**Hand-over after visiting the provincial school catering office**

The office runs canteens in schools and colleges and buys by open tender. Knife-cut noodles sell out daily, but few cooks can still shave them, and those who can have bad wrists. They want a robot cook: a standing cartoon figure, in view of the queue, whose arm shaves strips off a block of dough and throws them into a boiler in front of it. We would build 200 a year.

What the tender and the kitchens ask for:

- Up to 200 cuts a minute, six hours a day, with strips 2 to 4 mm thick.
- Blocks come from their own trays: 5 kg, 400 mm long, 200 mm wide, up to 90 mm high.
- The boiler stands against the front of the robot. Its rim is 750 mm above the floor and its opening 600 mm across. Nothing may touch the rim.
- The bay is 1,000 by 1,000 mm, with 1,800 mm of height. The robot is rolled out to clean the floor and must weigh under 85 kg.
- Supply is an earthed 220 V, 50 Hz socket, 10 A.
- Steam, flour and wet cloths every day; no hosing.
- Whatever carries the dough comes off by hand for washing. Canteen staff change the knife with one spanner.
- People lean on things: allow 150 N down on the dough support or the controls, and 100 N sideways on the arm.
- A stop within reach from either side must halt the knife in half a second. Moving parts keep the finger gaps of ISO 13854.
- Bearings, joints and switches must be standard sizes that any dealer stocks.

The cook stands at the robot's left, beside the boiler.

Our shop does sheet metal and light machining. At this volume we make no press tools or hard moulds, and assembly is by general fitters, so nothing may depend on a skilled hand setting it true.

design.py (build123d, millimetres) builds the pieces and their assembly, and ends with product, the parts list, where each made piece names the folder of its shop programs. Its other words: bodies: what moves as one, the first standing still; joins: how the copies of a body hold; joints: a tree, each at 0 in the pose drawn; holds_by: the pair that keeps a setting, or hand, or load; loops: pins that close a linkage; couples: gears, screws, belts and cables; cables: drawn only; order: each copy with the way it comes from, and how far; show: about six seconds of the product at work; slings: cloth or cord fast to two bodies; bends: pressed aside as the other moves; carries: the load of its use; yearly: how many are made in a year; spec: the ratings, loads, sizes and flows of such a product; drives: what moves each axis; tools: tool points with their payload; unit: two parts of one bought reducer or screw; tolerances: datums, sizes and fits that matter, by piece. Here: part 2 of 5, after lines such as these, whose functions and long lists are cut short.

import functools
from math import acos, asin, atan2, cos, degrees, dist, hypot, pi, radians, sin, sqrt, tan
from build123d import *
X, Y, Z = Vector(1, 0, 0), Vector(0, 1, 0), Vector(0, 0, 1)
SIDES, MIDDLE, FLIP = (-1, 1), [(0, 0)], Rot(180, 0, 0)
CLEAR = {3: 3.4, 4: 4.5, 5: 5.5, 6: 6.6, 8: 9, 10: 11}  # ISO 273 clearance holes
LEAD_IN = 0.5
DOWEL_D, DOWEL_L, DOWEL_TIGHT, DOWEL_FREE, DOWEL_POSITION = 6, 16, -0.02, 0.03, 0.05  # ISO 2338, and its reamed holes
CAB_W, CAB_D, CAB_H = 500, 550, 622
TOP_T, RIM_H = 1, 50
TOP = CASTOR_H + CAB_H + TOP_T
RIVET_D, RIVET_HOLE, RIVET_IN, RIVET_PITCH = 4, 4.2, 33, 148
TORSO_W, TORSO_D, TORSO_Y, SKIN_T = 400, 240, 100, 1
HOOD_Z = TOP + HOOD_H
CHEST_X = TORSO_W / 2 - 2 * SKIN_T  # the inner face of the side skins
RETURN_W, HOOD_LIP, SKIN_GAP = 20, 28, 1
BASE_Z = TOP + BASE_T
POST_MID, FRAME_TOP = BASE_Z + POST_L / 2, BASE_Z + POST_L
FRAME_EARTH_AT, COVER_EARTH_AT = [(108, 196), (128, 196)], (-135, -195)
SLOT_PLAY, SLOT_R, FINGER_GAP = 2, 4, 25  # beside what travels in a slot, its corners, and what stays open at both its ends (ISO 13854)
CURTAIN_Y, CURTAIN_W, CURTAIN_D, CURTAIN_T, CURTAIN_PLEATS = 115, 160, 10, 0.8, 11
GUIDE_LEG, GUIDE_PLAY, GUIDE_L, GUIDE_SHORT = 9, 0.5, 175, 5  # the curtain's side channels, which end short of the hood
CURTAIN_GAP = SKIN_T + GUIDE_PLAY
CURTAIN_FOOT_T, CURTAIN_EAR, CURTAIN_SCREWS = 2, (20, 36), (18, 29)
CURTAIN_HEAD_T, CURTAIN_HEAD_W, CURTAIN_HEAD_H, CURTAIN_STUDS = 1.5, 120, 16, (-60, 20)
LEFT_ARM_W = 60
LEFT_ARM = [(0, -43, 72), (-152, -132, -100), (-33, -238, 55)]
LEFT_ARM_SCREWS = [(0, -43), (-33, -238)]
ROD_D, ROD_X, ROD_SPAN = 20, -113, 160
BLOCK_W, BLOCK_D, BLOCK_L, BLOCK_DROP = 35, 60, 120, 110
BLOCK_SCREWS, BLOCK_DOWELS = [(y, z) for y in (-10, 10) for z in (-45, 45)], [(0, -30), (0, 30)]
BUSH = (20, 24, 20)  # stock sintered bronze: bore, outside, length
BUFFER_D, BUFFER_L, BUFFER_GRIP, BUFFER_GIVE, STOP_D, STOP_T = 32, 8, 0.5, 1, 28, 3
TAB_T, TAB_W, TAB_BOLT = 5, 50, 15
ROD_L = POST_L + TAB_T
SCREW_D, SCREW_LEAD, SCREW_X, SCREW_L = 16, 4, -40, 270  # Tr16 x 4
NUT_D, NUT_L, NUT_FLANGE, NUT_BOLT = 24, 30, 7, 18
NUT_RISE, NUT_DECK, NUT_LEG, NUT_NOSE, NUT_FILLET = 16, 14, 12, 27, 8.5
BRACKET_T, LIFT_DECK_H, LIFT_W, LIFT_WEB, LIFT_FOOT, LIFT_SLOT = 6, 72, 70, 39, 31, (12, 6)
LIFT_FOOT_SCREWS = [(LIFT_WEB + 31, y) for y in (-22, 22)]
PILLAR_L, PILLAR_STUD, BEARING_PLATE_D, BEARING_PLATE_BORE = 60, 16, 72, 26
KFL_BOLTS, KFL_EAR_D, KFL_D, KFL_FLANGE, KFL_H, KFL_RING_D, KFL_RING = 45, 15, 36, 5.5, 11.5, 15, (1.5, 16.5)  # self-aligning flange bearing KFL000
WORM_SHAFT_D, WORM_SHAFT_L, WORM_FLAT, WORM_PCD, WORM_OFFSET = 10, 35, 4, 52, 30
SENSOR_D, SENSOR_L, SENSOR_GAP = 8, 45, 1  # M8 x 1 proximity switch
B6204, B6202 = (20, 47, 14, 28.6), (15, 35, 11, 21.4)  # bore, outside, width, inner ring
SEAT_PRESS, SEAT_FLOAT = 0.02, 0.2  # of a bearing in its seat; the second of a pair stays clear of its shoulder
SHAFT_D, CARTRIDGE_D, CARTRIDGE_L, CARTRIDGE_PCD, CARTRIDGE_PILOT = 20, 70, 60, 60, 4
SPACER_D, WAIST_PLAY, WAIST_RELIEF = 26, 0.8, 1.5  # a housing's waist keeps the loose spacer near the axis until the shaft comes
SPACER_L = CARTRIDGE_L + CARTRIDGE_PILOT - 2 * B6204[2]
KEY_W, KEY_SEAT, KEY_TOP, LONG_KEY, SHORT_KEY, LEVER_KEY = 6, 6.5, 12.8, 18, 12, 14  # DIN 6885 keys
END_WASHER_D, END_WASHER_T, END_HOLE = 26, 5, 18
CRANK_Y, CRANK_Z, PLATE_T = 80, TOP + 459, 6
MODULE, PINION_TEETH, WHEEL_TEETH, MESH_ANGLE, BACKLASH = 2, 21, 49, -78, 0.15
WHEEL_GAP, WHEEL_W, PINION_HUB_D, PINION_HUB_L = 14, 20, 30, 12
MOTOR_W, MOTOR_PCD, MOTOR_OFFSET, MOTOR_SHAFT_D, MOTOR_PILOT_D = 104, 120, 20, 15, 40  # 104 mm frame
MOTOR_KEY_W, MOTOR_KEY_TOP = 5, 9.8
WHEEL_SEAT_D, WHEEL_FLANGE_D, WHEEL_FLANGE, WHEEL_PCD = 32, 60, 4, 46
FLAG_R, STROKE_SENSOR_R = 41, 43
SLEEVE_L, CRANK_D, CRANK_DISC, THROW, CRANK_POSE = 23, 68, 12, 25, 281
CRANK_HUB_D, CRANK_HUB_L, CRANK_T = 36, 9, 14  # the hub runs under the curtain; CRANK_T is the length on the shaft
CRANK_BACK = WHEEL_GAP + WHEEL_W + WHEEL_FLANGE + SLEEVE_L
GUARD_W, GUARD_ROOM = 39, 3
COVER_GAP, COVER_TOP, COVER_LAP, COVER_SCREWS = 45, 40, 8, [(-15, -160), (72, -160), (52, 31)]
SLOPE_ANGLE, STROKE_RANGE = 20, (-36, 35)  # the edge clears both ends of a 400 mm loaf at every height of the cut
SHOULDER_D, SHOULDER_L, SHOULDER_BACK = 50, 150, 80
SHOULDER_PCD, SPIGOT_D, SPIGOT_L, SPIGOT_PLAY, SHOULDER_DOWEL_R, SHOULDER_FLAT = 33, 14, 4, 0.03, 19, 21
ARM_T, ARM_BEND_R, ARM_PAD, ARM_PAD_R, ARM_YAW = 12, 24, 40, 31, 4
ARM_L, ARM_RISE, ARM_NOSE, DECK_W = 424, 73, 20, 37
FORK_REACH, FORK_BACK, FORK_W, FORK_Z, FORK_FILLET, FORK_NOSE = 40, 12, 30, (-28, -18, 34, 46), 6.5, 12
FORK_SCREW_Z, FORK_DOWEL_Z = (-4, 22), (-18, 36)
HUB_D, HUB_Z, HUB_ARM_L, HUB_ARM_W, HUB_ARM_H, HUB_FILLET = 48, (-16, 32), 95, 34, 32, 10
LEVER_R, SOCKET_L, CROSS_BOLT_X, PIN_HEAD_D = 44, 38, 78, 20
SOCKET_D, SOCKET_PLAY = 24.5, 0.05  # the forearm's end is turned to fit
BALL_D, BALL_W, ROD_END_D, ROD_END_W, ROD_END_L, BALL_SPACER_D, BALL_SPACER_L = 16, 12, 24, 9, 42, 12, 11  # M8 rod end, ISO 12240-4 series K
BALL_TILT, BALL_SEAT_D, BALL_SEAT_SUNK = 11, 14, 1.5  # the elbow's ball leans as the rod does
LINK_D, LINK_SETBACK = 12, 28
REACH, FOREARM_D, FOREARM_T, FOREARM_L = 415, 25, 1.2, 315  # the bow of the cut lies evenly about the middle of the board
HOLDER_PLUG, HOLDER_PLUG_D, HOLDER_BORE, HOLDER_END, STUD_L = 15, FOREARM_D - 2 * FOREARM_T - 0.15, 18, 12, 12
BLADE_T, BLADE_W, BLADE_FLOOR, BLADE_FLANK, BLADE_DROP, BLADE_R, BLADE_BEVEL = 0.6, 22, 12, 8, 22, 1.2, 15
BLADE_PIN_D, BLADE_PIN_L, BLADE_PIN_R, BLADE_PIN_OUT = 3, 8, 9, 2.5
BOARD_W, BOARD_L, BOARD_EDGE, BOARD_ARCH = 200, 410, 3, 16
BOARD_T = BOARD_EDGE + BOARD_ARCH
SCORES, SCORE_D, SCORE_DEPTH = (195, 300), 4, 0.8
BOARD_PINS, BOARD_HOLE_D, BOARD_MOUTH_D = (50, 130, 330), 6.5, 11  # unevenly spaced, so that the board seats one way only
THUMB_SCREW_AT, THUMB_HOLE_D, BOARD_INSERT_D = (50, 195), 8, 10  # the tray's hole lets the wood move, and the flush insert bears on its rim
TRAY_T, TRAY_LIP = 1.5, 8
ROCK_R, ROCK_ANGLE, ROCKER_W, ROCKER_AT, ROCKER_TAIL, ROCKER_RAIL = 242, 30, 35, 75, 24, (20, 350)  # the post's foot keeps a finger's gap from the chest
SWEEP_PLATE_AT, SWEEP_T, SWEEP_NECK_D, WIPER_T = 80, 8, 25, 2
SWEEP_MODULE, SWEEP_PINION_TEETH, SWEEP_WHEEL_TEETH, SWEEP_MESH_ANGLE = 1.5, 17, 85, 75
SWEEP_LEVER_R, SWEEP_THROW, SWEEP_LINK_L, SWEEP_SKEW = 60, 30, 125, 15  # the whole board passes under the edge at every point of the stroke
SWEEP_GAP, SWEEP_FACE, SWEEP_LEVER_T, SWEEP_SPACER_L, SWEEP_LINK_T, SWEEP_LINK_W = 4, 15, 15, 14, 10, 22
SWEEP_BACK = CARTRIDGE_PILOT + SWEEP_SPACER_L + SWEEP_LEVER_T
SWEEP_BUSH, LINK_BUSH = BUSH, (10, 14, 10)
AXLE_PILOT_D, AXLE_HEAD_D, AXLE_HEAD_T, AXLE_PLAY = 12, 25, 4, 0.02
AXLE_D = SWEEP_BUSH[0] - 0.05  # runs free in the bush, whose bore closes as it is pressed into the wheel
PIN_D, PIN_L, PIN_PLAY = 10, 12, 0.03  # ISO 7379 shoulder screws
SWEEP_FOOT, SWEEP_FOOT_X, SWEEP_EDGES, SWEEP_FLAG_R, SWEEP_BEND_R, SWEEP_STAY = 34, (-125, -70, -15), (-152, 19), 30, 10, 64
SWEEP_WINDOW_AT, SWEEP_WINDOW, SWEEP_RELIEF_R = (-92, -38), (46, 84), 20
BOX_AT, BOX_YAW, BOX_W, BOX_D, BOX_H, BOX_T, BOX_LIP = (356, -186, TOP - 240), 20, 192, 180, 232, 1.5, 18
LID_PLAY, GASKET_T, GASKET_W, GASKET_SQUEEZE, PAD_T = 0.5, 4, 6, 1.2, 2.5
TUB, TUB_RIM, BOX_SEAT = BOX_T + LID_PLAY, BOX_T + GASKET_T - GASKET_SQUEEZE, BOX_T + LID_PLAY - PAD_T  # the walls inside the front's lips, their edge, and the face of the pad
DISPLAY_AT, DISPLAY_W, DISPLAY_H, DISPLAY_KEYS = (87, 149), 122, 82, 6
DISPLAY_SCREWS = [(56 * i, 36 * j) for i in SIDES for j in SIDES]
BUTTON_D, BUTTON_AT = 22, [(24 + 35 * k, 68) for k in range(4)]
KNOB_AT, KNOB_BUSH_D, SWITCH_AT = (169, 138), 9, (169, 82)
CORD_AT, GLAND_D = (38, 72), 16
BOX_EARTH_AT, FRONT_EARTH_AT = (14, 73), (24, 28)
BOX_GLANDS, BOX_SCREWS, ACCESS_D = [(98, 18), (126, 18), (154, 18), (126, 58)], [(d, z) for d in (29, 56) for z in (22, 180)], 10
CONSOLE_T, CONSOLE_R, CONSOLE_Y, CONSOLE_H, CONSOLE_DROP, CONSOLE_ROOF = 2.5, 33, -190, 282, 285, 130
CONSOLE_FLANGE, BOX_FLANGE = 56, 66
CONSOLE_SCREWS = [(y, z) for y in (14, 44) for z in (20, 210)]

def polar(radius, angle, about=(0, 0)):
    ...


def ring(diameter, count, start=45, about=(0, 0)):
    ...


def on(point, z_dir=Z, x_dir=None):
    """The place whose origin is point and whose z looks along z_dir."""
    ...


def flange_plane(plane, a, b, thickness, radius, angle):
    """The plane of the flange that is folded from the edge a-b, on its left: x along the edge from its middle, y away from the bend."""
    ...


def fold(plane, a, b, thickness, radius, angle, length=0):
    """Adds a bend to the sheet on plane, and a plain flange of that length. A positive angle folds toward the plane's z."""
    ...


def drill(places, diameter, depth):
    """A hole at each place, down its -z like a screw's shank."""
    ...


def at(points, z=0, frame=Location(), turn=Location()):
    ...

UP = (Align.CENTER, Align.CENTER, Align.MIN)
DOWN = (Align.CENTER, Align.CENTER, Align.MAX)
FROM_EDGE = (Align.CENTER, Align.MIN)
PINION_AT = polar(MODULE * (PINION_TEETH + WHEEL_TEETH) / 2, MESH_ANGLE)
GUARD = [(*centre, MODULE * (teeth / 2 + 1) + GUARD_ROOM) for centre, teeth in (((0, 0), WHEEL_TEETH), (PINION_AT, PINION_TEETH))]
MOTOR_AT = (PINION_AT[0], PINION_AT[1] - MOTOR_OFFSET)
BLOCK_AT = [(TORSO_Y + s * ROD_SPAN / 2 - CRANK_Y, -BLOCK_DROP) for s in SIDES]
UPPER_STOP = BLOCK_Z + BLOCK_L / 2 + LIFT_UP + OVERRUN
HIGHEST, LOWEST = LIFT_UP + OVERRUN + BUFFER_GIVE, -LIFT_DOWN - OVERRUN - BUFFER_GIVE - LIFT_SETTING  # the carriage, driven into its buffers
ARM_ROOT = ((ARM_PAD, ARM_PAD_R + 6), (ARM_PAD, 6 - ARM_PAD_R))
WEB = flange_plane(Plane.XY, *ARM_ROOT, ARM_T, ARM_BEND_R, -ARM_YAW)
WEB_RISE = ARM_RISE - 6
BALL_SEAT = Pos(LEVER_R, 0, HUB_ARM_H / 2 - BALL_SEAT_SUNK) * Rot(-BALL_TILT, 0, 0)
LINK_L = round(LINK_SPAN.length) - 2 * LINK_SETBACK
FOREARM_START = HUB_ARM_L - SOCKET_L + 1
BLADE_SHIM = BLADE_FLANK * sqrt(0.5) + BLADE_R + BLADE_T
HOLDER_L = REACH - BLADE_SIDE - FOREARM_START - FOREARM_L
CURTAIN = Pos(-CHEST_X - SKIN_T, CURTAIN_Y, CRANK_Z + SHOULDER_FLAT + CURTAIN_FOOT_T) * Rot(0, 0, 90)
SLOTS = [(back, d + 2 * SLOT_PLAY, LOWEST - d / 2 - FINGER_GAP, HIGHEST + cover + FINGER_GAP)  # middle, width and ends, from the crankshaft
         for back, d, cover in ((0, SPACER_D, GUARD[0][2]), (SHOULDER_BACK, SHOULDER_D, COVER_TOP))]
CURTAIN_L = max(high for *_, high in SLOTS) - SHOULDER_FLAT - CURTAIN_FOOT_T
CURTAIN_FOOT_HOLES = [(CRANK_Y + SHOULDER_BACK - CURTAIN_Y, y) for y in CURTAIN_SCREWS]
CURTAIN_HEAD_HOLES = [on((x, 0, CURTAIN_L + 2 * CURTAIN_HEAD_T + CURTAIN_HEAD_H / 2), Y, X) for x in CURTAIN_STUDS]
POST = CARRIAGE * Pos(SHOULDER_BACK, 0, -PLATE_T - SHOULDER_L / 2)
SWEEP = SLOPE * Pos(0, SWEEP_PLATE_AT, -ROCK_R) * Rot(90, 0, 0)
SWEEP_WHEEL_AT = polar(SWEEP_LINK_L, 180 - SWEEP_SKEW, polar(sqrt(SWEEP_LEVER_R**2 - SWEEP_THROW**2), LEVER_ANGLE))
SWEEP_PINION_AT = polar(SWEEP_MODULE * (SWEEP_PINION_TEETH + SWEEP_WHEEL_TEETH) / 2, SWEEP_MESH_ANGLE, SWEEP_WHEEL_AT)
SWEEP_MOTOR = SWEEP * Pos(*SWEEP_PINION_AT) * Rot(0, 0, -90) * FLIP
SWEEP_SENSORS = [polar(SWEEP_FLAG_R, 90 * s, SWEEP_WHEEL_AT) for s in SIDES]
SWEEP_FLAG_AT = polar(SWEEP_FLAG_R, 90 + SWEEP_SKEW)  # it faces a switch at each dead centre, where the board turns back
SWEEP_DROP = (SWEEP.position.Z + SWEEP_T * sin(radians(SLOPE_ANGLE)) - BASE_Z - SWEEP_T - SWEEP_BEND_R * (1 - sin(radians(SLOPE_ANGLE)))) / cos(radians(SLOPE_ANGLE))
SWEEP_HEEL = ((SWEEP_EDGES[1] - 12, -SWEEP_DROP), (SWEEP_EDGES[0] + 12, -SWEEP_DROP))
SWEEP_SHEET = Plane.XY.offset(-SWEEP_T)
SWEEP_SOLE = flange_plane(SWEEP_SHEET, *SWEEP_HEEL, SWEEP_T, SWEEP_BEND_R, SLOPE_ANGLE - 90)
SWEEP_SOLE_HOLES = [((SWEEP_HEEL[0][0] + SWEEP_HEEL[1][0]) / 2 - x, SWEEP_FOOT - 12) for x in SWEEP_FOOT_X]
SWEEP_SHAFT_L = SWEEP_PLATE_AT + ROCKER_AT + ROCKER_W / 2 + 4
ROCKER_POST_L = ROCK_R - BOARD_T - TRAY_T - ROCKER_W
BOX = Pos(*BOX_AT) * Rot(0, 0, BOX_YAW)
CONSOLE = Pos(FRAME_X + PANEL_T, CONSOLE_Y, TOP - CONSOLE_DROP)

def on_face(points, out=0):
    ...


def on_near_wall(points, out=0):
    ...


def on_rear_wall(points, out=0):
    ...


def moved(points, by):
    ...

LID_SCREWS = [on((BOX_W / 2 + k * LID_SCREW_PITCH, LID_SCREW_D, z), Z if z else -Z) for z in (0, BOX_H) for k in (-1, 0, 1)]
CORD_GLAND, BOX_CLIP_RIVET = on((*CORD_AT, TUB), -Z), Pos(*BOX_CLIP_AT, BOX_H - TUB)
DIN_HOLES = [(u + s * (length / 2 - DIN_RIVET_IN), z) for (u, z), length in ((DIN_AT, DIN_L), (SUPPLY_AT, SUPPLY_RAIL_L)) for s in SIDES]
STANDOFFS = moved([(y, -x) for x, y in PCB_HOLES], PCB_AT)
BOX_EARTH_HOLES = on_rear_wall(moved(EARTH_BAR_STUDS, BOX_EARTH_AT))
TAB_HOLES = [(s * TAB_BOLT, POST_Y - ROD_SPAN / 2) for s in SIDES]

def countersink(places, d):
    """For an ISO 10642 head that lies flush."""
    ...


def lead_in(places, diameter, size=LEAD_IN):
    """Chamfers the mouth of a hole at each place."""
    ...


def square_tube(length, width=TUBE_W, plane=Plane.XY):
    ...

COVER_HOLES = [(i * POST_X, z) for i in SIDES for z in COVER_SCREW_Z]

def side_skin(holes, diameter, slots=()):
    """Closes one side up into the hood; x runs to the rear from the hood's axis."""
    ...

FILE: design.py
def make_curtain_foot():
    with BuildPart() as foot:
        with BuildSketch():
            with Locations((0, CURTAIN_GAP)):
                RectangleRounded(CURTAIN_W, CURTAIN_D, 1, align=FROM_EDGE)
            with Locations((CURTAIN_FOOT_HOLES[0][0], CURTAIN_GAP)):
                RectangleRounded(*CURTAIN_EAR, 4, align=FROM_EDGE)
        extrude(amount=-CURTAIN_FOOT_T)
        drill(at(CURTAIN_FOOT_HOLES), CLEAR[4], CURTAIN_FOOT_T)
    return foot.part


def make_curtain_head():
    """A shelf over the curtain, and a flange on the skin that stops short of the hood."""
    t, front = CURTAIN_HEAD_T, -CURTAIN_W / 2
    with BuildPart() as head:
        with Locations((front, 2 * t, CURTAIN_L)):
            Box(CURTAIN_W - 3, CURTAIN_GAP + CURTAIN_D - 2 * t, t, align=Align.MIN)
        fold(Plane.XY.offset(CURTAIN_L), (front + CURTAIN_HEAD_W, 2 * t), (front, 2 * t), t, t, 90, CURTAIN_HEAD_H)
        drill([hole * Pos(0, 0, t) for hole in CURTAIN_HEAD_HOLES], CLEAR[4], t)
    return head.part


def make_curtain_guide():
    """A channel, spot-welded to the skin, in which one side of the curtain runs."""
    t, half = SKIN_T, CURTAIN_D / 2 + GUIDE_PLAY - SKIN_T
    with BuildPart() as guide:
        Box(GUIDE_L, 2 * half, t, align=UP)
        for s in SIDES:
            fold(Plane.XY, (-s * GUIDE_L / 2, s * half), (s * GUIDE_L / 2, s * half), t, t, 90, GUIDE_LEG - 2 * t)
    return guide.part


def make_left_skin():
    return side_skin(LEFT_ARM_SCREWS, CLEAR[5])


def make_rear_cover():
    low, high = TOP + SKIN_GAP - POST_MID, HOOD_Z - HOOD_LIP - SKIN_GAP - POST_MID
    with BuildPart() as cover:
        with BuildSketch():
            with Locations((0, low)):
                RectangleRounded(2 * CHEST_X, high - low, 3, align=FROM_EDGE)
            with Locations((0, -150), (0, 140)):
                with GridLocations(75, 14, 4, 4):
                    SlotOverall(60, 5, mode=Mode.SUBTRACT)
        extrude(amount=SKIN_T)
        drill(at(COVER_HOLES, SKIN_T), 5, SKIN_T)
        drill(at([COVER_EARTH_AT], SKIN_T), 4, SKIN_T)
    return cover.part


def belt_outline(rounds, inset=0.0):
    """The shape of a belt round those circles, and the ends of its last straight."""
    circles = [(Vector(x, y), r - inset) for x, y, r in rounds]
    tangents = []
    for (a, ra), (b, rb) in zip(circles, circles[1:] + circles[:1]):
        out = (b - a).normalized().rotate(Axis.Z, -degrees(acos((ra - rb) / (b - a).length)))
        tangents.append((a + out * ra, b + out * rb))
    with BuildSketch() as outline:
        with BuildLine():
            for k, (start, end) in enumerate(tangents):
                Line(start, end)
                TangentArc(end, tangents[(k + 1) % len(tangents)][0], tangent=end - start)
        make_face()
    return outline.sketch, tangents[-1]


def rolled_band(rounds, width):
    (outer, (a, b)), (inner, _) = belt_outline(rounds), belt_outline(rounds, SKIN_T)
    with BuildPart() as band:
        extrude(outer, amount=width, dir=Z)
        extrude(inner, amount=width, dir=Z, mode=Mode.SUBTRACT)
        with Locations(on((a + b) / 2, Z, b - a)):  # butt seam
            Box(0.4, 4 * SKIN_T, width, align=UP, mode=Mode.SUBTRACT)
    return band.part


def make_left_arm_band():
    """Round at the shoulder and the elbow, and waisted between."""
    return rolled_band(LEFT_ARM, LEFT_ARM_W)


def make_left_arm_cheek():
    with BuildPart() as cheek:
        extrude(belt_outline(LEFT_ARM)[0], amount=SKIN_T, dir=Z)
        drill(at(LEFT_ARM_SCREWS, SKIN_T), CLEAR[5], SKIN_T)
    return cheek.part


def make_wiper():
    with BuildPart() as wiper:
        with BuildSketch():
            Circle(SWEEP_NECK_D)
            SlotOverall(SWEEP_NECK_D + 1, SWEEP_NECK_D - 0.6, rotation=90, mode=Mode.SUBTRACT)
        extrude(amount=WIPER_T)
    return wiper.part


# ---------------------------------------------------------------- lift

WORM_BOLTS = ring(WORM_PCD, 3, 0)
KFL_SCREWS, NUT_SCREWS = ([(s * x, 0) for s in SIDES] for x in (KFL_BOLTS / 2, NUT_BOLT))
NUT_BACK, NUT_LEG_H = ROD_X + BLOCK_D / 2 - SCREW_X, BLOCK_L / 2 - NUT_RISE
DOWEL_IN = DOWEL_L - PLATE_T
DOWEL_HOLE = DOWEL_IN + 2


def tube(outside, bore, length):
    with BuildPart() as sleeve:
        Cylinder(outside / 2, length, align=UP)
        Cylinder(bore / 2, length, align=UP, mode=Mode.SUBTRACT)
    return sleeve.part


def rims(part, diameter, *heights):
    """The round edges of that diameter about z, at those heights."""
    return [e for e in part.edges().filter_by(GeomType.CIRCLE) if abs(2 * e.radius - diameter) < 0.01 and any((e.arc_center - Z * z).length < 0.01 for z in heights)]


def spacer(outside, shaft, length):
    """A sleeve that the shaft finds by its chamfers."""
    with BuildPart() as sleeve:
        add(tube(outside, shaft + 0.2, length))
        chamfer(rims(sleeve, shaft + 0.2, 0, length), LEAD_IN)
    return sleeve.part


def make_guide_rod():
    with BuildPart() as rod:
        Cylinder(ROD_D / 2, ROD_L, align=UP)
        chamfer(rims(rod, ROD_D, ROD_L), LEAD_IN)
        drill([FLIP, Pos(0, 0, ROD_L)], 6, END_HOLE)
    return rod.part


def make_stop_tube():
    """Lies round the rear rod under its tab, and backs the upper buffer."""
    return tube(STOP_D, STOP_D - 2 * STOP_T, FRAME_TOP - UPPER_STOP - BUFFER_L)


def make_rod_tab():
    with BuildPart() as tab:
        with BuildSketch():
            Circle(ROD_D / 2 + 6)
            Polygon((ROD_D / 2 + 6, 0), (TAB_W / 2, 20), (TAB_W / 2, 37), (-TAB_W / 2, 37), (-TAB_W / 2, 20), (-ROD_D / 2 - 6, 0), align=None)
        extrude(amount=TAB_T)
        drill(at(MIDDLE, TAB_T), ROD_D + 0.03, TAB_T)
        countersink([Pos(0, 0, 0) * FLIP], (ROD_D + 2) / 2.24)
        drill(at(TAB_HOLES, TAB_T), CLEAR[5], TAB_T)
    return tab.part


def make_guide_block():
    """The front one is dowelled to the carriage plate; the rear one finds its place on its rod, and is screwed up there."""
    with BuildPart() as block:
        Box(BLOCK_D, BLOCK_W, BLOCK_L)
        Cylinder(BUSH[1] / 2, BLOCK_L, mode=Mode.SUBTRACT)
        chamfer(rims(block, BUSH[1], *[s * BLOCK_L / 2 for s in SIDES]), LEAD_IN)
        drill([on((-BLOCK_D / 2, y, z), -X) for y, z in BLOCK_DOWELS], DOWEL_D + DOWEL_TIGHT, DOWEL_HOLE)
        drill([on((s * BLOCK_D / 2, y, z), s * X) for s in SIDES for y, z in BLOCK_SCREWS if s < 0 or z > 0], 6, 16)
    return block.part


def make_lift_bracket():
    """Its foot is slotted: the drive finds its place under the lead nut, whatever the folds are out by, and is screwed down there."""
    t, edge = BRACKET_T, LIFT_WEB - BRACKET_T
    with BuildPart() as bracket:
        Box(2 * edge, LIFT_W, t, align=UP)
        web = fold(Plane.XY, (edge, LIFT_W / 2), (edge, -LIFT_W / 2), t, t, -90, LIFT_DECK_H - 3 * t)
        fold(web, (-LIFT_W / 2, LIFT_DECK_H - 3 * t), (LIFT_W / 2, LIFT_DECK_H - 3 * t), t, t, 90, LIFT_FOOT)
        drill(at(MIDDLE, t), WORM_SHAFT_D + 4, t)
        drill(at(WORM_BOLTS, t, Rot(0, 0, 90)), CLEAR[6], t)
        with BuildSketch(Plane.XY.offset(-LIFT_DECK_H)):
            with Locations(*LIFT_FOOT_SCREWS):
                SlotOverall(*LIFT_SLOT)
        extrude(amount=t, mode=Mode.SUBTRACT)
    return bracket.part


def make_bearing_plate():
    """Stands on three pillars over the coupling, and carries the lead screw's bearing."""
    pillars = at(WORM_BOLTS, BRACKET_T, Rot(0, 0, 90))
    with BuildPart() as plate:
        add(tube(BEARING_PLATE_D, BEARING_PLATE_BORE, BRACKET_T))
        drill(pillars, CLEAR[6], BRACKET_T)
        countersink(pillars, 6)
        drill(at(KFL_SCREWS, BRACKET_T), 6, BRACKET_T)
    return plate.part


def make_nut_bracket():
    """Its seats for the guide block and the lead nut are cut in one pass, so that the nut stands parallel to the rods."""
    inside = NUT_BACK + NUT_LEG
    with BuildPart() as bracket:
        with BuildSketch(Plane.XZ) as side:
            Polygon((NUT_BACK, 0), (NUT_NOSE, 0), (NUT_NOSE, NUT_DECK), (inside, NUT_DECK), (inside, NUT_LEG_H), (NUT_BACK, NUT_LEG_H), align=None)
            fillet(side.vertices().sort_by_distance((inside, NUT_DECK, 0))[0], NUT_FILLET)
        extrude(amount=BLOCK_W / 2, both=True)
        drill(at(MIDDLE, NUT_DECK), NUT_D + 0.5, NUT_DECK)
        drill(at(NUT_SCREWS, NUT_DECK), CLEAR[5], NUT_DECK)
        drill([on((inside, y, z - NUT_RISE), X) for y, z in BLOCK_SCREWS if z > 0], CLEAR[6], NUT_LEG)
    return bracket.part


# ---------------------------------------------------------------- carriage and stroke drive

MOTOR_BOLTS = ring(MOTOR_PCD, 4, about=MOTOR_AT)
BLOCK_BOLTS = [point for block in BLOCK_AT for point in moved(BLOCK_SCREWS, block)]
CARTRIDGE_BOLTS = ring(CARTRIDGE_PCD, 4)
SHOULDER_BOLTS = ring(SHOULDER_PCD, 4)
PLATE_DOWELS = [(SHOULDER_BACK - SHOULDER_DOWEL_R, 0), *moved(BLOCK_DOWELS, BLOCK_AT[0])]
SHAFT_END = 0.5  # each shaft ends this far inside its hub, so that the end screw clamps
CRANK_FRONT = CRANK_BACK + CRANK_T


def make_carriage_plate():
    left, right = BLOCK_AT[0][0] - BLOCK_W / 2, BLOCK_AT[1][0] + BLOCK_W / 2
    low, shoulder = -BLOCK_DROP - BLOCK_L / 2, CARTRIDGE_D / 2 + 5
    with BuildPart() as plate:
        with BuildSketch() as outline:
            Polygon((left, low), (right, low), (right, shoulder), (-shoulder, shoulder), (-shoulder, -20), (left, -50), align=None)
            fillet(outline.vertices().group_by(Axis.Y)[-1], 32)
            Circle(GUARD[0][2])
            with Locations((MOTOR_AT[0], MOTOR_AT[1] - 34)):
                RectangleRounded(56, 46, 10, mode=Mode.SUBTRACT)
        extrude(amount=-PLATE_T)
        drill(at(MIDDLE), B6204[1] + 0.05, PLATE_T)
        drill(at([PINION_AT]), MOTOR_PILOT_D + 0.05, PLATE_T)
        drill(at([(SHOULDER_BACK, 0)]), SPIGOT_D, PLATE_T)
        drill(at(PLATE_DOWELS), DOWEL_D + DOWEL_FREE, PLATE_T)
        drill(at(MOTOR_BOLTS + moved(SHOULDER_BOLTS, (SHOULDER_BACK, 0))), CLEAR[8], PLATE_T)
        drill(at(BLOCK_BOLTS), CLEAR[6], PLATE_T)
        drill(at(CARTRIDGE_BOLTS), CLEAR[5], PLATE_T)
        drill(at(COVER_SCREWS), CLEAR[4], PLATE_T)
        drill(at([(STROKE_SENSOR_R, 0)]), SENSOR_D, PLATE_T)
    return plate.part


def make_slot_cover():
    """Slides behind the right skin; its studs are flush, so that nothing catches in the slots."""
    left, right = -SPACER_D, SHOULDER_BACK + SHOULDER_D / 2 + SLOT_PLAY + COVER_LAP
    low = min(slot[2] for slot in SLOTS) - HIGHEST - COVER_LAP
    round_gears = belt_outline(GUARD)[0]
    with BuildPart() as cover:
        with BuildSketch() as outline:
            Polygon((left, low), (right, low), (right, COVER_TOP), (left, COVER_TOP), align=None)
            fillet(outline.vertices().group_by(Axis.Y)[-1], 25)
            fillet(outline.vertices().group_by(Axis.Y)[0], 5)
            add(round_gears)
        extrude(amount=-SKIN_T)
        drill(at(MIDDLE), SPACER_D + 2, SKIN_T)
        drill(at([(SHOULDER_BACK, 0)]), SHOULDER_D + 1, SKIN_T)
        drill(at(COVER_SCREWS), 4, SKIN_T)
    return cover.part


def make_gear_guard():
    """Welded to the slot cover; it shuts the stroke gears in against the carriage plate."""
    return rolled_band(GUARD, GUARD_W)


def make_bearing_cartridge():
    """The first bearing stands proud, and is the pilot in the plate."""
    bore, seat = B6204[1] - SEAT_PRESS, B6204[2] - CARTRIDGE_PILOT
    with BuildPart() as cartridge:
        Cylinder(CARTRIDGE_D / 2, CARTRIDGE_L, align=UP)
        drill(at(MIDDLE, CARTRIDGE_L), SPACER_D + WAIST_PLAY, CARTRIDGE_L)
        drill(at(MIDDLE, CARTRIDGE_L), B6204[1] - 6, B6204[2] + SEAT_FLOAT + WAIST_RELIEF)
        drill(at(MIDDLE, turn=FLIP), B6204[1] - 6, seat + WAIST_RELIEF)
        drill(at(MIDDLE, CARTRIDGE_L), bore, B6204[2] + SEAT_FLOAT)
        drill(at(MIDDLE, turn=FLIP), bore, seat)
        chamfer(rims(cartridge, bore, 0, CARTRIDGE_L) + rims(cartridge, CARTRIDGE_D, 0, CARTRIDGE_L), LEAD_IN)
        drill(at(CARTRIDGE_BOLTS, turn=FLIP), 5, 15)
    return cartridge.part


def make_bearing_spacer():
    return spacer(SPACER_D, SHAFT_D, SPACER_L)


def make_crank_sleeve():
    return tube(SPACER_D, SHAFT_D + 0.2, SLEEVE_L)


def make_lever_spacer():
    return tube(SPACER_D, SHAFT_D + 0.2, SWEEP_SPACER_L)


def make_end_washer():
    with BuildPart() as washer:
        add(tube(END_WASHER_D, CLEAR[6], END_WASHER_T))
        countersink(at(MIDDLE, END_WASHER_T), 6)
    return washer.part


def keyseat(middle, length):
    """A seat on +x for a round-ended key."""
    with BuildSketch(Plane((KEY_SEAT, 0, middle), Z, X)) as seat:
        SlotOverall(length, KEY_W)
    extrude(seat.sketch, amount=KEY_W, mode=Mode.SUBTRACT)


def keyway(width, top, low, high):
    with Locations((0, 0, low)):
        Box(top, width, high - low, align=(Align.MIN, Align.CENTER, Align.MIN), mode=Mode.SUBTRACT)


WHEEL_KEY_Z, CRANK_KEY_Z, LEVER_KEY_Z = -WHEEL_GAP - WHEEL_W / 2, SHORT_KEY / 2 + 0.2 - CRANK_FRONT, SWEEP_LEVER_T / 2 - SWEEP_BACK


def make_crankshaft():
    front, rear = SHAFT_END - CRANK_FRONT, CARTRIDGE_L - SHAFT_END
    with BuildPart() as shaft:
        with Locations((0, 0, front)):
            Cylinder(SHAFT_D / 2, rear - front, align=UP)
        with Locations((0, 0, -WHEEL_GAP)):
            Cylinder(SPACER_D / 2, WHEEL_GAP - CARTRIDGE_PILOT, align=UP)
        chamfer(rims(shaft, SHAFT_D, front, rear), LEAD_IN)
        keyseat(WHEEL_KEY_Z, LONG_KEY)
        keyseat(CRANK_KEY_Z - 4, SHORT_KEY + 8)
        drill([Pos(0, 0, rear), Pos(0, 0, front) * FLIP], 6, END_HOLE)
    return shaft.part


def gear_outline(module, teeth):
    """Involute teeth of 20 degrees, the first on +x."""
    pitch, involute = module * teeth / 2, lambda a: tan(a) - a
    base, tip, root = pitch * cos(radians(20)), pitch + module, pitch - 1.25 * module
    half = lambda r: degrees((pi * module / 2 - BACKLASH) / (2 * pitch) + involute(radians(20)) - involute(acos(min(base / r, 1))))
    start = max(base, root + 0.3 * module)
    middle, foot = start + 0.42 * (tip - start), half(start) + degrees(0.2 * module / root)
    edges = []
    for turn in (360 * k / teeth for k in range(teeth)):
        for s in SIDES:
            edges.append(Edge.make_line(polar(root, turn + s * foot), polar(start, turn + s * half(start))))
            edges.append(Edge.make_three_point_arc(*[polar(r, turn + s * half(r)) for r in (start, middle, tip)]))
        edges.append(Edge.make_three_point_arc(*[polar(tip, turn + s * half(tip)) for s in (-1, 0, 1)]))
        edges.append(Edge.make_line(polar(root, turn + foot), polar(root, turn + 360 / teeth - foot)))
    return Face(Wire(edges))


WHEEL_SCREWS = ring(WHEEL_PCD, 4)


def make_stroke_wheel():
    with BuildPart() as wheel:
        extrude(gear_outline(MODULE, WHEEL_TEETH), amount=WHEEL_W, dir=Z)
        drill(at(MIDDLE, WHEEL_W), WHEEL_SEAT_D, WHEEL_W)
        chamfer(rims(wheel, WHEEL_SEAT_D, 0, WHEEL_W), LEAD_IN)
        drill(at([(-FLAG_R, 0), *WHEEL_SCREWS], WHEEL_W), 5, WHEEL_W)
    return wheel.part


def make_wheel_hub():
    """Carries the plastic wheel, so that the key and the end screw bear on steel only."""
    seat, bore = WHEEL_SEAT_D - 0.04, SHAFT_D + 0.02
    with BuildPart() as hub:
        Cylinder(seat / 2, WHEEL_W, align=UP)
        Cylinder(WHEEL_FLANGE_D / 2, WHEEL_FLANGE, align=DOWN)
        drill(at(MIDDLE, WHEEL_W), bore, WHEEL_W + WHEEL_FLANGE)
        chamfer(rims(hub, bore, -WHEEL_FLANGE, WHEEL_W) + rims(hub, seat, WHEEL_W), LEAD_IN)
        keyway(KEY_W, KEY_TOP, -WHEEL_FLANGE, WHEEL_W)
        drill(at(WHEEL_SCREWS), CLEAR[5], WHEEL_FLANGE)
        countersink(at(WHEEL_SCREWS, -WHEEL_FLANGE, turn=FLIP), 5)
    return hub.part


def pinion(module, teeth, face, hub_d, hub_l, bore, screw_side, keyed):
    """Teeth above z = 0 and the hub, with its set screw, below."""
    with BuildPart() as gear:
        extrude(gear_outline(module, teeth), amount=face, dir=Z)
        Cylinder(hub_d / 2, hub_l, align=DOWN)
        drill(at(MIDDLE, face), bore + 0.02, face + hub_l)
        chamfer(rims(gear, bore + 0.02, face, -hub_l) + rims(gear, hub_d, -hub_l), LEAD_IN)
        drill([on((screw_side * hub_d / 2, 0, -hub_l / 2), screw_side * X)], 5, hub_d / 2)
        if keyed:
            keyway(MOTOR_KEY_W, MOTOR_KEY_TOP, -hub_l, face)
    return gear.part


def make_stroke_pinion():
    return pinion(MODULE, PINION_TEETH, WHEEL_W + 2, PINION_HUB_D, PINION_HUB_L, MOTOR_SHAFT_D, -1, True)


def make_crank():
    """A disc with the end washer sunk in it, so that the rod passes close, and a hub toward the torso."""
    bore, high = SHAFT_D + 0.02, CRANK_DISC + CRANK_HUB_L
    with BuildPart() as crank:
        Cylinder(CRANK_D / 2, CRANK_DISC, align=UP)
        Cylinder(CRANK_HUB_D / 2, high, align=UP)
        drill(at(MIDDLE, high), bore, high)
        drill(at(MIDDLE, turn=FLIP), END_WASHER_D + 1, high - CRANK_T)
        chamfer(rims(crank, CRANK_D, 0, CRANK_DISC) + rims(crank, CRANK_HUB_D, high) + rims(crank, bore, high), LEAD_IN)
        keyway(KEY_W, KEY_TOP, 0, high)
        drill(at([(-THROW, 0)], CRANK_DISC), 8, CRANK_DISC)
    return crank.part


def make_ball_spacer():
    return tube(BALL_SPACER_D, 8.2, BALL_SPACER_L)


def make_connecting_rod():
    with BuildPart() as rod:
        Cylinder(LINK_D / 2, LINK_L, align=UP)
        drill([Pos(0, 0, LINK_L), FLIP], 8, 20)
    return rod.part


# ---------------------------------------------------------------- right arm

FORK_SCREWS, FORK_DOWELS = ([(-WEB_RISE - z, ARM_L) for z in heights] for heights in (FORK_SCREW_Z, FORK_DOWEL_Z))
POST_DOWELS = [end * Pos(-SHOULDER_DOWEL_R, 0, SHOULDER_L / 2) for end in (Location(), FLIP)]
ARM_BOLTS, ARM_DOWEL = ring(SHOULDER_PCD, 4, 45 + SLOPE_ANGLE), polar(SHOULDER_DOWEL_R, SLOPE_ANGLE)
PIN_TOP, PIN_FOOT = FORK_Z[3] + 2, FORK_Z[0] + SHAFT_END


def make_shoulder_post():
    """A spigot and a diamond pin at each end set the arm, and so the cut, parallel to the board."""
    spigot = SPIGOT_D - SPIGOT_PLAY
    with BuildPart() as post:
        Cylinder(SHOULDER_D / 2, SHOULDER_L)
        Cylinder(spigot / 2, SHOULDER_L + 2 * SPIGOT_L)
        chamfer(rims(post, SHOULDER_D, *[s * SHOULDER_L / 2 for s in SIDES]) + rims(post, spigot, *[s * (SHOULDER_L / 2 + SPIGOT_L) for s in SIDES]), LEAD_IN)
        split(bisect_by=Plane((0, SHOULDER_FLAT, 0), z_dir=-Y))  # the seat of the curtain's foot
        drill(at(SHOULDER_BOLTS, SHOULDER_L / 2) + at(SHOULDER_BOLTS, -SHOULDER_L / 2, turn=FLIP), 8, 18)
        drill(POST_DOWELS, DOWEL_D + DOWEL_TIGHT, DOWEL_HOLE)
        drill(at(CURTAIN_FOOT_HOLES, -CURTAIN_FOOT_T, POST.inverse() * CURTAIN), 4, 12)
    return post.part


def make_upper_arm():
    """A pad on the shoulder post, a web that runs forward and a little inward, and a deck folded from its lower edge."""
    nose, root = ARM_L + ARM_NOSE, ARM_PAD_R
    low, high = -WEB_RISE - FORK_Z[0], -WEB_RISE - FORK_Z[3]
    under = lambda s: (root + (low - root) * s / nose, s)
    with BuildPart() as arm:
        with BuildSketch():
            Circle(ARM_PAD_R)
            Polygon((0, -ARM_PAD_R), ARM_ROOT[1], ARM_ROOT[0], (0, ARM_PAD_R), align=None)
        extrude(amount=ARM_T)
        fold(Plane.XY, *ARM_ROOT, ARM_T, ARM_BEND_R, -ARM_YAW)
        with BuildSketch(WEB) as web:
            Polygon(under(0), under(nose), (high, nose), (-root, 0), align=None)
            fillet(web.vertices().group_by(Axis.Y)[-1], 10)
        extrude(amount=ARM_T)
        fold(WEB, under(ARM_L - 35), under(30), ARM_T, ARM_BEND_R, -90, DECK_W)
        drill(at(MIDDLE, ARM_T), SPIGOT_D, ARM_T)
        drill(at([ARM_DOWEL], ARM_T), DOWEL_D + DOWEL_FREE, ARM_T)
        drill(at(FORK_DOWELS, ARM_T, WEB.location), DOWEL_D + DOWEL_TIGHT, ARM_T)
        drill(at(ARM_BOLTS, ARM_T), CLEAR[8], ARM_T)
        drill(at(FORK_SCREWS, ARM_T, WEB.location), CLEAR[6], ARM_T)
    return arm.part


def make_elbow_fork():
    low, floor, roof, high = FORK_Z
    with BuildPart() as fork:
        with BuildSketch(Plane.XZ) as side:
            with Locations((-FORK_REACH, low)):
                Rectangle(FORK_REACH + FORK_W / 2, high - low, align=Align.MIN)
            with Locations((FORK_BACK - FORK_REACH, floor)):
                Rectangle(2 * FORK_REACH, roof - floor, align=Align.MIN, mode=Mode.SUBTRACT)
            fillet(side.vertices().group_by(Axis.X)[1], FORK_FILLET)
        extrude(amount=FORK_W / 2, both=True)
        fillet(fork.edges().filter_by(Axis.Z).group_by(Axis.X)[-1].group_by(Axis.Z)[-1], FORK_NOSE)
        drill(at(MIDDLE, high), PIN_HEAD_D, high - roof)
        drill(at(MIDDLE, floor), B6202[0], floor - low)
        drill([on((-FORK_REACH, 0, z), -X) for z in FORK_SCREW_Z], 6, FORK_BACK)
        drill([on((-FORK_REACH, 0, z), -X) for z in FORK_DOWEL_Z], DOWEL_D + DOWEL_FREE, DOWEL_L / 2 + 1)
    return fork.part


def make_elbow_pin():
    """Its head slides in the upper jaw, and clamps the inner rings down on the lower one."""
    with BuildPart() as pin:
        with Locations((0, 0, HUB_Z[1])):
            Cylinder((PIN_HEAD_D - 0.04) / 2, PIN_TOP - HUB_Z[1], align=UP)
            Cylinder((B6202[0] - 0.01) / 2, HUB_Z[1] - PIN_FOOT, align=DOWN)
        chamfer(rims(pin, PIN_HEAD_D - 0.04, PIN_TOP), 1.5)
        chamfer(rims(pin, B6202[0] - 0.01, PIN_FOOT) + rims(pin, PIN_HEAD_D - 0.04, HUB_Z[1]), LEAD_IN)
        drill(at(MIDDLE, PIN_FOOT, turn=FLIP), 6, END_HOLE)
    return pin.part


def make_elbow_spacer():
    return spacer(PIN_HEAD_D, B6202[0], HUB_Z[1] - HUB_Z[0] - 2 * B6202[2])

def make_elbow_hub():
    (low, high), bore = HUB_Z, B6202[1] - SEAT_PRESS
    with BuildPart() as hub:
        with BuildSketch(Plane.XY.offset(low)) as plan:
            Circle(HUB_D / 2)
            Rectangle(HUB_ARM_L, HUB_ARM_W, align=(Align.MIN, Align.CENTER))
            fillet(plan.vertices().filter_by_position(Axis.X, 1, HUB_D / 2 - 1), HUB_FILLET)
        extrude(amount=HUB_ARM_H)
        with Locations((0, 0, low)):
            Cylinder(HUB_D / 2, high - low, align=UP)
        drill(at(MIDDLE, high), PIN_HEAD_D + WAIST_PLAY, high - low)
        drill(at(MIDDLE, high), B6202[1] - 5, B6202[2] + SEAT_FLOAT + WAIST_RELIEF)
        drill(at(MIDDLE, low, turn=FLIP), B6202[1] - 5, B6202[2] + WAIST_RELIEF)
        drill(at(MIDDLE, high), bore, B6202[2] + SEAT_FLOAT)
        drill(at(MIDDLE, low, turn=FLIP), bore, B6202[2])
        chamfer(rims(hub, bore, low, high), LEAD_IN)
        drill([on((HUB_ARM_L, 0, 0), X)], SOCKET_D, SOCKET_L)
        lead_in([on((HUB_ARM_L, 0, 0), X)], SOCKET_D)
        drill([BALL_SEAT * FLIP], BALL_SEAT_D, 4 * BALL_SEAT_SUNK)
        drill([BALL_SEAT], 8, 18)
        drill(at([(CROSS_BOLT_X, 0)], HUB_ARM_H / 2), CLEAR[5], HUB_ARM_H)
    return hub.part


def make_forearm():
    end, bore = SOCKET_D - SOCKET_PLAY, FOREARM_D - 2 * FOREARM_T
    with BuildPart() as forearm:
        Cylinder(end / 2, FOREARM_L, align=UP)
        chamfer(rims(forearm, end, 0), LEAD_IN)
        with Locations((0, 0, SOCKET_L)):
            Cylinder(FOREARM_D / 2, FOREARM_L - SOCKET_L, align=UP)
        drill(at(MIDDLE, FOREARM_L), bore, FOREARM_L)
        drill([on((FOREARM_D / 2, 0, CROSS_BOLT_X - FOREARM_START), X)], CLEAR[5], FOREARM_D)
    return forearm.part


def make_blade_holder():
    """Its stud and pin set the blade; the welding jig turns the pin by the blade's relief from the forearm's cross hole."""
    with BuildPart() as holder:
        Cylinder(HOLDER_PLUG_D / 2, HOLDER_PLUG, align=DOWN)
        Cylinder(FOREARM_D / 2, HOLDER_L, align=UP)
        Cylinder(3, HOLDER_L + STUD_L, align=UP)
        chamfer(rims(holder, HOLDER_PLUG_D, -HOLDER_PLUG) + rims(holder, FOREARM_D, HOLDER_L) + rims(holder, 6, HOLDER_L + STUD_L), 0.7)
        drill(at(MIDDLE, -HOLDER_PLUG, turn=FLIP), HOLDER_BORE, HOLDER_PLUG + HOLDER_L - HOLDER_END)
        drill(at([(BLADE_PIN_R, 0)], HOLDER_L), BLADE_PIN_D + DOWEL_TIGHT, BLADE_PIN_L - 1)
    return holder.part


BLADE_FLANKS = [flange_plane(Plane.XY, (s * BLADE_FLOOR / 2, s * BLADE_W / 2), (s * BLADE_FLOOR / 2, -s * BLADE_W / 2), BLADE_T, BLADE_R, 45) for s in SIDES]


def blade_bevel(plane, x):
    """The section at x of what is ground off the inside of a flat; the edge faces the plane's -y."""
    corners = [(x, -BLADE_W / 2, 0), (x, -BLADE_W / 2 + BLADE_T / tan(radians(BLADE_BEVEL)), BLADE_T), (x, -BLADE_W / 2, BLADE_T)]
    return Face(Wire.make_polygon([plane.from_local_coords(p) for p in corners]))


def make_blade():
    """A channel with a floor and two flanks, ground all round; one flank runs on up as the tang."""
    stud = BLADE_DROP - BLADE_SHIM
    with BuildPart() as blade:
        Box(BLADE_FLOOR, BLADE_W, BLADE_T, align=UP)
        for s in SIDES:
            fold(Plane.XY, (s * BLADE_FLOOR / 2, s * BLADE_W / 2), (s * BLADE_FLOOR / 2, -s * BLADE_W / 2), BLADE_T, BLADE_R, 45, BLADE_FLANK)
        tang = fold(BLADE_FLANKS[0], (-BLADE_W / 2, BLADE_FLANK), (BLADE_W / 2, BLADE_FLANK), BLADE_T, BLADE_R, 45, stud + BLADE_PIN_R + 4)
        drill(at([(0, stud)], BLADE_T, tang.location), 6.1, BLADE_T)
        drill(at([(0, stud + BLADE_PIN_R)], BLADE_T, tang.location), BLADE_PIN_D + 0.2, BLADE_T)
        extrude(blade_bevel(Plane.XY, -BLADE_FLOOR / 2), amount=BLADE_FLOOR, dir=X, mode=Mode.SUBTRACT)
        for s, flank in zip(SIDES, BLADE_FLANKS):
            revolve(blade_bevel(Plane.XY, s * BLADE_FLOOR / 2), Axis((s * BLADE_FLOOR / 2, 0, BLADE_T + BLADE_R), -s * Y), 45, mode=Mode.SUBTRACT)
            extrude(blade_bevel(Plane(flank.origin, Y.cross(flank.z_dir), flank.z_dir), 0), amount=BLADE_FLANK, dir=flank.y_dir, mode=Mode.SUBTRACT)
    return blade.part


# ---------------------------------------------------------------- sweep and board

SWEEP_MOTOR_BOLTS = [(SWEEP.inverse() * place).position for place in at(WORM_BOLTS, frame=SWEEP_MOTOR)]
SWEEP_HUB_D, SWEEP_HUB_L, SWEEP_BOSS_D, SWEEP_PLAY = 20, 9, 2 * (SWEEP_THROW + PIN_D), 0.2
SWEEP_TEETH_Z = -SWEEP_T - SWEEP_GAP - SWEEP_FACE
WHEEL_HUB_D, AXLE_L = SWEEP_BUSH[1] + 8, SWEEP_BUSH[2] + 2 * SWEEP_PLAY
BOARD_HOLES = [(0, -y) for y in BOARD_PINS]
THUMB_HOLE = [(THUMB_SCREW_AT[0], -THUMB_SCREW_AT[1])]
ARCH_R = (BOARD_W**2 / 4 + BOARD_ARCH**2) / (2 * BOARD_ARCH)


def make_sweep_bracket():
    """Leans forward so that the shaft lies along the board; a stay at its edge stands on the base plate, and ends in a wide relief."""
    (left, right), top, side = SWEEP_EDGES, SWEEP_PINION_AT[1] + 36, CARTRIDGE_D / 2 + 2
    stay = (-side - 2 * SWEEP_RELIEF_R, 8 - SWEEP_DROP)
    floor = lambda z: (BASE_Z - SWEEP.position.Z) / cos(radians(SLOPE_ANGLE)) + z * tan(radians(SLOPE_ANGLE))
    with BuildPart() as bracket:
        with BuildSketch(SWEEP_SHEET) as plate:
            Polygon((left, -SWEEP_DROP), (right, -SWEEP_DROP), (right, -side), (side, -side), (side, side), (-60, side), (-82, top), (left, top), align=None)
            fillet([v for v in plate.vertices() if v.Y > 0 or v.X > right + 1], 15)
            with Locations((right, stay[0] + SWEEP_RELIEF_R)):
                Circle(SWEEP_RELIEF_R, mode=Mode.SUBTRACT)
            with Locations(SWEEP_WINDOW_AT):
                RectangleRounded(*SWEEP_WINDOW, 18, mode=Mode.SUBTRACT)
        extrude(amount=SWEEP_T)
        fold(SWEEP_SHEET, *SWEEP_HEEL, SWEEP_T, SWEEP_BEND_R, SLOPE_ANGLE - 90, SWEEP_FOOT)
        flange = fold(SWEEP_SHEET, (right, stay[0]), (right, stay[1]), SWEEP_T, SWEEP_BEND_R, 90)
        mid, half, toe = sum(stay) / 2, (stay[0] - stay[1]) / 2, SWEEP_BEND_R + SWEEP_STAY
        with BuildSketch(flange):
            Polygon((-half, 0), (half, 0), (half, 6), (mid - floor(SWEEP_BEND_R + 6), 6), (mid - floor(toe), SWEEP_STAY), (mid - floor(toe) - 15, SWEEP_STAY), (-half, 22), align=None)
        extrude(amount=SWEEP_T)
        drill(at(MIDDLE), B6204[1] + 0.3, SWEEP_T)
        drill(at(CARTRIDGE_BOLTS), CLEAR[5], SWEEP_T)
        drill(at([SWEEP_PINION_AT]), WORM_SHAFT_D + 4, SWEEP_T)
        drill([Pos(p) for p in SWEEP_MOTOR_BOLTS], CLEAR[6], SWEEP_T)
        countersink([Pos(p - Z * SWEEP_T) * FLIP for p in SWEEP_MOTOR_BOLTS], 6)
        drill(at([SWEEP_WHEEL_AT]), AXLE_PILOT_D, SWEEP_T)
        drill(at(SWEEP_SENSORS), SENSOR_D, SWEEP_T)
        drill(at(SWEEP_SOLE_HOLES, SWEEP_T, SWEEP_SOLE.location), CLEAR[5], SWEEP_T)
    return bracket.part


def make_sweep_pinion():
    return pinion(SWEEP_MODULE, SWEEP_PINION_TEETH, SWEEP_FACE + 2, SWEEP_HUB_D, SWEEP_HUB_L, WORM_SHAFT_D, 1, False)


def make_sweep_wheel():
    """It is its own crank. Teeth from z = 0 up, then a hub to the bracket; below, the boss for the crank pin."""
    hub, boss = SWEEP_FACE + SWEEP_GAP - SWEEP_PLAY, SWEEP_BACK + SWEEP_TEETH_Z
    with BuildPart() as wheel:
        extrude(gear_outline(SWEEP_MODULE, SWEEP_WHEEL_TEETH), amount=SWEEP_FACE, dir=Z)
        Cylinder(WHEEL_HUB_D / 2, hub, align=UP)
        Cylinder(SWEEP_BOSS_D / 2, boss, align=DOWN)
        drill(at(MIDDLE, hub), SWEEP_BUSH[1], hub + boss)
        drill(at(MIDDLE, hub - SWEEP_BUSH[2]), AXLE_HEAD_D + 1, hub)
        chamfer(rims(wheel, SWEEP_BUSH[1], hub), LEAD_IN)
        drill(at([(SWEEP_THROW, 0)], -boss, turn=FLIP), 8, SWEEP_FACE + boss)
        drill(at([SWEEP_FLAG_AT], SWEEP_FACE), 5, SWEEP_FACE + boss)
    return wheel.part


def make_wheel_axle():
    """Its broad shoulder is drawn up against the bracket by a screw in its pilot; the head keeps the wheel on."""
    pilot, journal, high = AXLE_PILOT_D - AXLE_PLAY, AXLE_D, SWEEP_T - 1
    with BuildPart() as axle:
        Cylinder(pilot / 2, high, align=UP)
        Cylinder(journal / 2, AXLE_L, align=DOWN)
        with Locations((0, 0, -AXLE_L)):
            Cylinder(AXLE_HEAD_D / 2, AXLE_HEAD_T, align=DOWN)
        chamfer(rims(axle, pilot, high) + rims(axle, journal, 0), LEAD_IN)
        drill(at(MIDDLE, high), 8, 24)
    return axle.part


def make_sweep_lever():
    with BuildPart() as lever:
        with BuildSketch():
            Circle(21)
            with Locations((-SWEEP_LEVER_R / 2, 0)):
                SlotCenterToCenter(SWEEP_LEVER_R, 26)
        extrude(amount=SWEEP_LEVER_T)
        drill(at(MIDDLE, SWEEP_LEVER_T), SHAFT_D + 0.02, SWEEP_LEVER_T)
        countersink(at(MIDDLE, SWEEP_LEVER_T), (SHAFT_D + 1) / 2.24)
        keyway(KEY_W, KEY_TOP, 0, SWEEP_LEVER_T)
        drill(at([(-SWEEP_LEVER_R, 0)], SWEEP_LEVER_T), 8, SWEEP_LEVER_T)
    return lever.part


def make_sweep_link():
    with BuildPart() as link:
        with BuildSketch():
            with Locations((SWEEP_LINK_L / 2, 0)):
                SlotCenterToCenter(SWEEP_LINK_L, SWEEP_LINK_W)
        extrude(amount=SWEEP_LINK_T)
        drill(at([(0, 0), (SWEEP_LINK_L, 0)], SWEEP_LINK_T), LINK_BUSH[1], SWEEP_LINK_T)
        lead_in(at([(0, 0), (SWEEP_LINK_L, 0)], turn=FLIP), LINK_BUSH[1])
    return link.part


def make_sweep_shaft():
    rear = SHAFT_END - SWEEP_BACK
    with BuildPart() as shaft:
        with Locations((0, 0, CARTRIDGE_L)):
            Cylinder((SWEEP_NECK_D - 0.1) / 2, SWEEP_SHAFT_L - CARTRIDGE_L, align=UP)
            Cylinder(SHAFT_D / 2, CARTRIDGE_L - rear, align=DOWN)
        chamfer(rims(shaft, SHAFT_D, rear) + rims(shaft, SWEEP_NECK_D - 0.1, SWEEP_SHAFT_L), LEAD_IN)
        keyseat(LEVER_KEY_Z - 2, LEVER_KEY + 10)
        drill(at(MIDDLE, rear, turn=FLIP), 6, END_HOLE)
    return shaft.part


def make_rocker_post():
    length = ROCKER_POST_L + ROCKER_TAIL
    with BuildPart() as post:
        add(square_tube(length, ROCKER_W))
        drill([on((0, ROCKER_W / 2, ROCKER_TAIL - length / 2), Y)], SWEEP_NECK_D, ROCKER_W)
    return post.part


def make_rocker_rail():
    return square_tube(ROCKER_RAIL[1] - ROCKER_RAIL[0], ROCKER_W)


def make_board_tray():
    x, front, lip = BOARD_W / 2 - 2 * TRAY_T, 2 * TRAY_T - BOARD_L, TRAY_LIP - 2 * TRAY_T
    with BuildPart() as tray:
        Box(2 * x, -front, TRAY_T, align=(Align.CENTER, Align.MAX, Align.MAX))
        sheet = Plane.XY.offset(-TRAY_T)
        fold(sheet, (x, 0), (x, front + 1), TRAY_T, TRAY_T, -90, lip)
        fold(sheet, (-x, front + 1), (-x, 0), TRAY_T, TRAY_T, -90, lip)
        fold(sheet, (x - 1, front), (1 - x, front), TRAY_T, TRAY_T, -90, lip)
        drill(at(BOARD_HOLES), 6, TRAY_T)
        drill(at(THUMB_HOLE), THUMB_HOLE_D, TRAY_T)
    return tray.part


def make_dough_board():
    """Arched across; two scores key the loaf."""
    with BuildPart() as board:
        with BuildSketch(Plane.XZ):
            with BuildLine():
                ThreePointArc((-BOARD_W / 2, BOARD_EDGE), (0, BOARD_T), (BOARD_W / 2, BOARD_EDGE))
                Polyline((BOARD_W / 2, BOARD_EDGE), (BOARD_W / 2, 0), (-BOARD_W / 2, 0), (-BOARD_W / 2, BOARD_EDGE))
            make_face()
        extrude(amount=BOARD_L)
        with Locations(*[on((0, -y, BOARD_T - ARCH_R), Y, -Z) for y in SCORES]):
            Torus(ARCH_R + SCORE_D / 2 - SCORE_DEPTH, SCORE_D / 2, mode=Mode.SUBTRACT)
        drill(at(BOARD_HOLES, turn=FLIP), BOARD_HOLE_D, 10)
        lead_in(at(BOARD_HOLES, turn=FLIP), BOARD_HOLE_D, (BOARD_MOUTH_D - BOARD_HOLE_D) / 2)
        drill(at(THUMB_HOLE, turn=FLIP), BOARD_INSERT_D, 10)
    return board.part


# ---------------------------------------------------------------- control box

CLINCH_HOLE, BLIND_NUT_HOLE, STANDOFF_D = 6.4, 5.4, 4.2


def make_console_bracket():
    """Carries the control box beside the cabinet, and roofs the cables that pass between them."""
    t, yaw = CONSOLE_T, radians(BOX_YAW)
    wall = lambda y: BOX_AT[0] + BOX_SEAT / cos(yaw) - CONSOLE.position.X - (y + CONSOLE_Y - BOX_AT[1]) * tan(yaw)
    right, rim = wall(0) - 2 * t * tan(pi / 4 + yaw / 2), CAB_W / 2 + 1 - CONSOLE.position.X
    high, under_rim = CONSOLE_H - CONSOLE_R - t, CONSOLE_DROP - RIM_H - 3
    roof_w = wall(CONSOLE_R + t) - 1 - rim
    sheet = Plane((0, t, 0), X, -Y)
    with BuildPart() as bracket:
        with BuildSketch(sheet):
            Polygon((2 * t, 0), (right, 0), (right, high - 4), (rim + roof_w, high), (rim, high), (rim, under_rim), (2 * t, under_rim), align=None)
        extrude(amount=t)
        fold(sheet, (2 * t, 0), (2 * t, under_rim), t, t, -90, CONSOLE_FLANGE)
        fold(sheet, (right, high - 4), (right, 0), t, t, -90 - BOX_YAW, BOX_FLANGE)
        roof = fold(sheet, (rim, high), (rim + roof_w, high), t, CONSOLE_R, -90)
        with BuildSketch(roof):
            Polygon((-roof_w / 2, 0), (roof_w / 2, 0), (roof_w / 2 - CONSOLE_ROOF * tan(yaw), CONSOLE_ROOF), (-roof_w / 2, CONSOLE_ROOF), align=None)
        extrude(amount=t)
        drill([on((0, y, z), -X) for y, z in CONSOLE_SCREWS], CLINCH_HOLE, t)
        drill([CONSOLE.inverse() * BOX * place for place in on_near_wall(BOX_SCREWS, PAD_T + t)], CLINCH_HOLE, t)
    return bracket.part


NEAR_WALL, FAR_WALL = (Plane((u, 0, 0), Y, X) for u in (TUB, BOX_W - TUB - BOX_T))


def make_control_chassis():
    """Top, rear wall and bottom. With the two sides welded in it is a closed tub, and all that is wired faces its open front."""
    t, sheet = BOX_T, Plane((0, BOX_D, 0), X, -Y)
    near, far, low, high, deep = TUB, BOX_W - TUB, TUB + 2 * t, BOX_H - TUB - 2 * t, BOX_D - 2 * t - TUB_RIM
    with BuildPart() as chassis:
        with BuildSketch(sheet):
            with Locations((near, low)):
                Rectangle(far - near, high - low, align=Align.MIN)
        extrude(amount=t)
        fold(sheet, (near, high), (far, high), t, t, 90, deep)
        fold(sheet, (far, low), (near, low), t, t, 90, deep)
        drill(LID_SCREWS, BLIND_NUT_HOLE, TUB + t)  # for closed nuts, so that no screw opens into the box
        drill([CORD_GLAND], GLAND_D + 0.3, t)
        drill([BOX_CLIP_RIVET], RIVET_HOLE, t)  # for a solid rivet on a sealing washer
        drill(on_rear_wall(STANDOFFS), STANDOFF_D, t)
        drill(on_rear_wall(DIN_HOLES), RIVET_HOLE, t)
        drill(BOX_EARTH_HOLES, 4, t)
    return chassis.part


def tub_side(plane, *holes):
    with BuildPart() as side:
        with BuildSketch(plane) as outline:
            with Locations((TUB_RIM, TUB + BOX_T)):
                Rectangle(BOX_D - BOX_T - TUB_RIM, BOX_H - 2 * (TUB + BOX_T), align=Align.MIN)
            fillet(outline.vertices().group_by(Axis.X)[-1], BOX_T)
            for points, diameter in holes:
                with Locations(*points):
                    Circle(diameter / 2, mode=Mode.SUBTRACT)
        extrude(amount=BOX_T)
    return side.part


def make_gland_plate():
    return tub_side(NEAR_WALL, (BOX_SCREWS, CLEAR[5]), (BOX_GLANDS, GLAND_D + 0.3))


def make_control_side():
    """A driver passes its plugged holes to the screws that carry the box."""
    return tub_side(FAR_WALL, (BOX_SCREWS, ACCESS_D))


def make_box_pad():
    """Stiffens the wall at its screws, and holds it off the bracket so that the front's lip passes."""
    with BuildPart() as pad:
        with BuildSketch(NEAR_WALL):
            with Locations(tuple(sum(values) / len(BOX_SCREWS) for values in zip(*BOX_SCREWS))):
                RectangleRounded(*[max(values) - min(values) + 18 for values in zip(*BOX_SCREWS)], 4)
        extrude(amount=-PAD_T)
        drill(on_near_wall(BOX_SCREWS, PAD_T), CLEAR[5], PAD_T)
    return pad.part


def make_control_front():
    """The face, with a lip all round that goes over the tub."""
    t, k, short = BOX_T, 2 * BOX_T, 0.5
    sheet = Plane((0, t, 0), X, -Y)
    corners = [Vector(k, k), Vector(k, BOX_H - k), Vector(BOX_W - k, BOX_H - k), Vector(BOX_W - k, k)]
    with BuildPart() as front:
        with BuildSketch(sheet):
            with Locations((BOX_W / 2, BOX_H / 2)):
                Rectangle(BOX_W - 2 * k, BOX_H - 2 * k)
            with Locations(DISPLAY_AT):
                Rectangle(DISPLAY_W - 21, DISPLAY_H - 19, mode=Mode.SUBTRACT)
            with Locations(SWITCH_AT):
                Rectangle(12.9, 19.2, mode=Mode.SUBTRACT)  # for a 21 x 15 rocker switch
        extrude(amount=t)
        for a, b in zip(corners, corners[1:] + corners[:1]):
            inset = (b - a).normalized() * short
            fold(sheet, tuple(a + inset), tuple(b - inset), t, t, -90, BOX_LIP - k)
        drill(on_face(moved(DISPLAY_SCREWS, DISPLAY_AT)), CLEAR[3], t)
        drill(on_face(BUTTON_AT), BUTTON_D + 0.4, t)
        drill(on_face([KNOB_AT]), KNOB_BUSH_D + 0.3, t)
        drill(on_face([FRONT_EARTH_AT]), 4, t)
        drill(LID_SCREWS, 5, t)
    return front.part
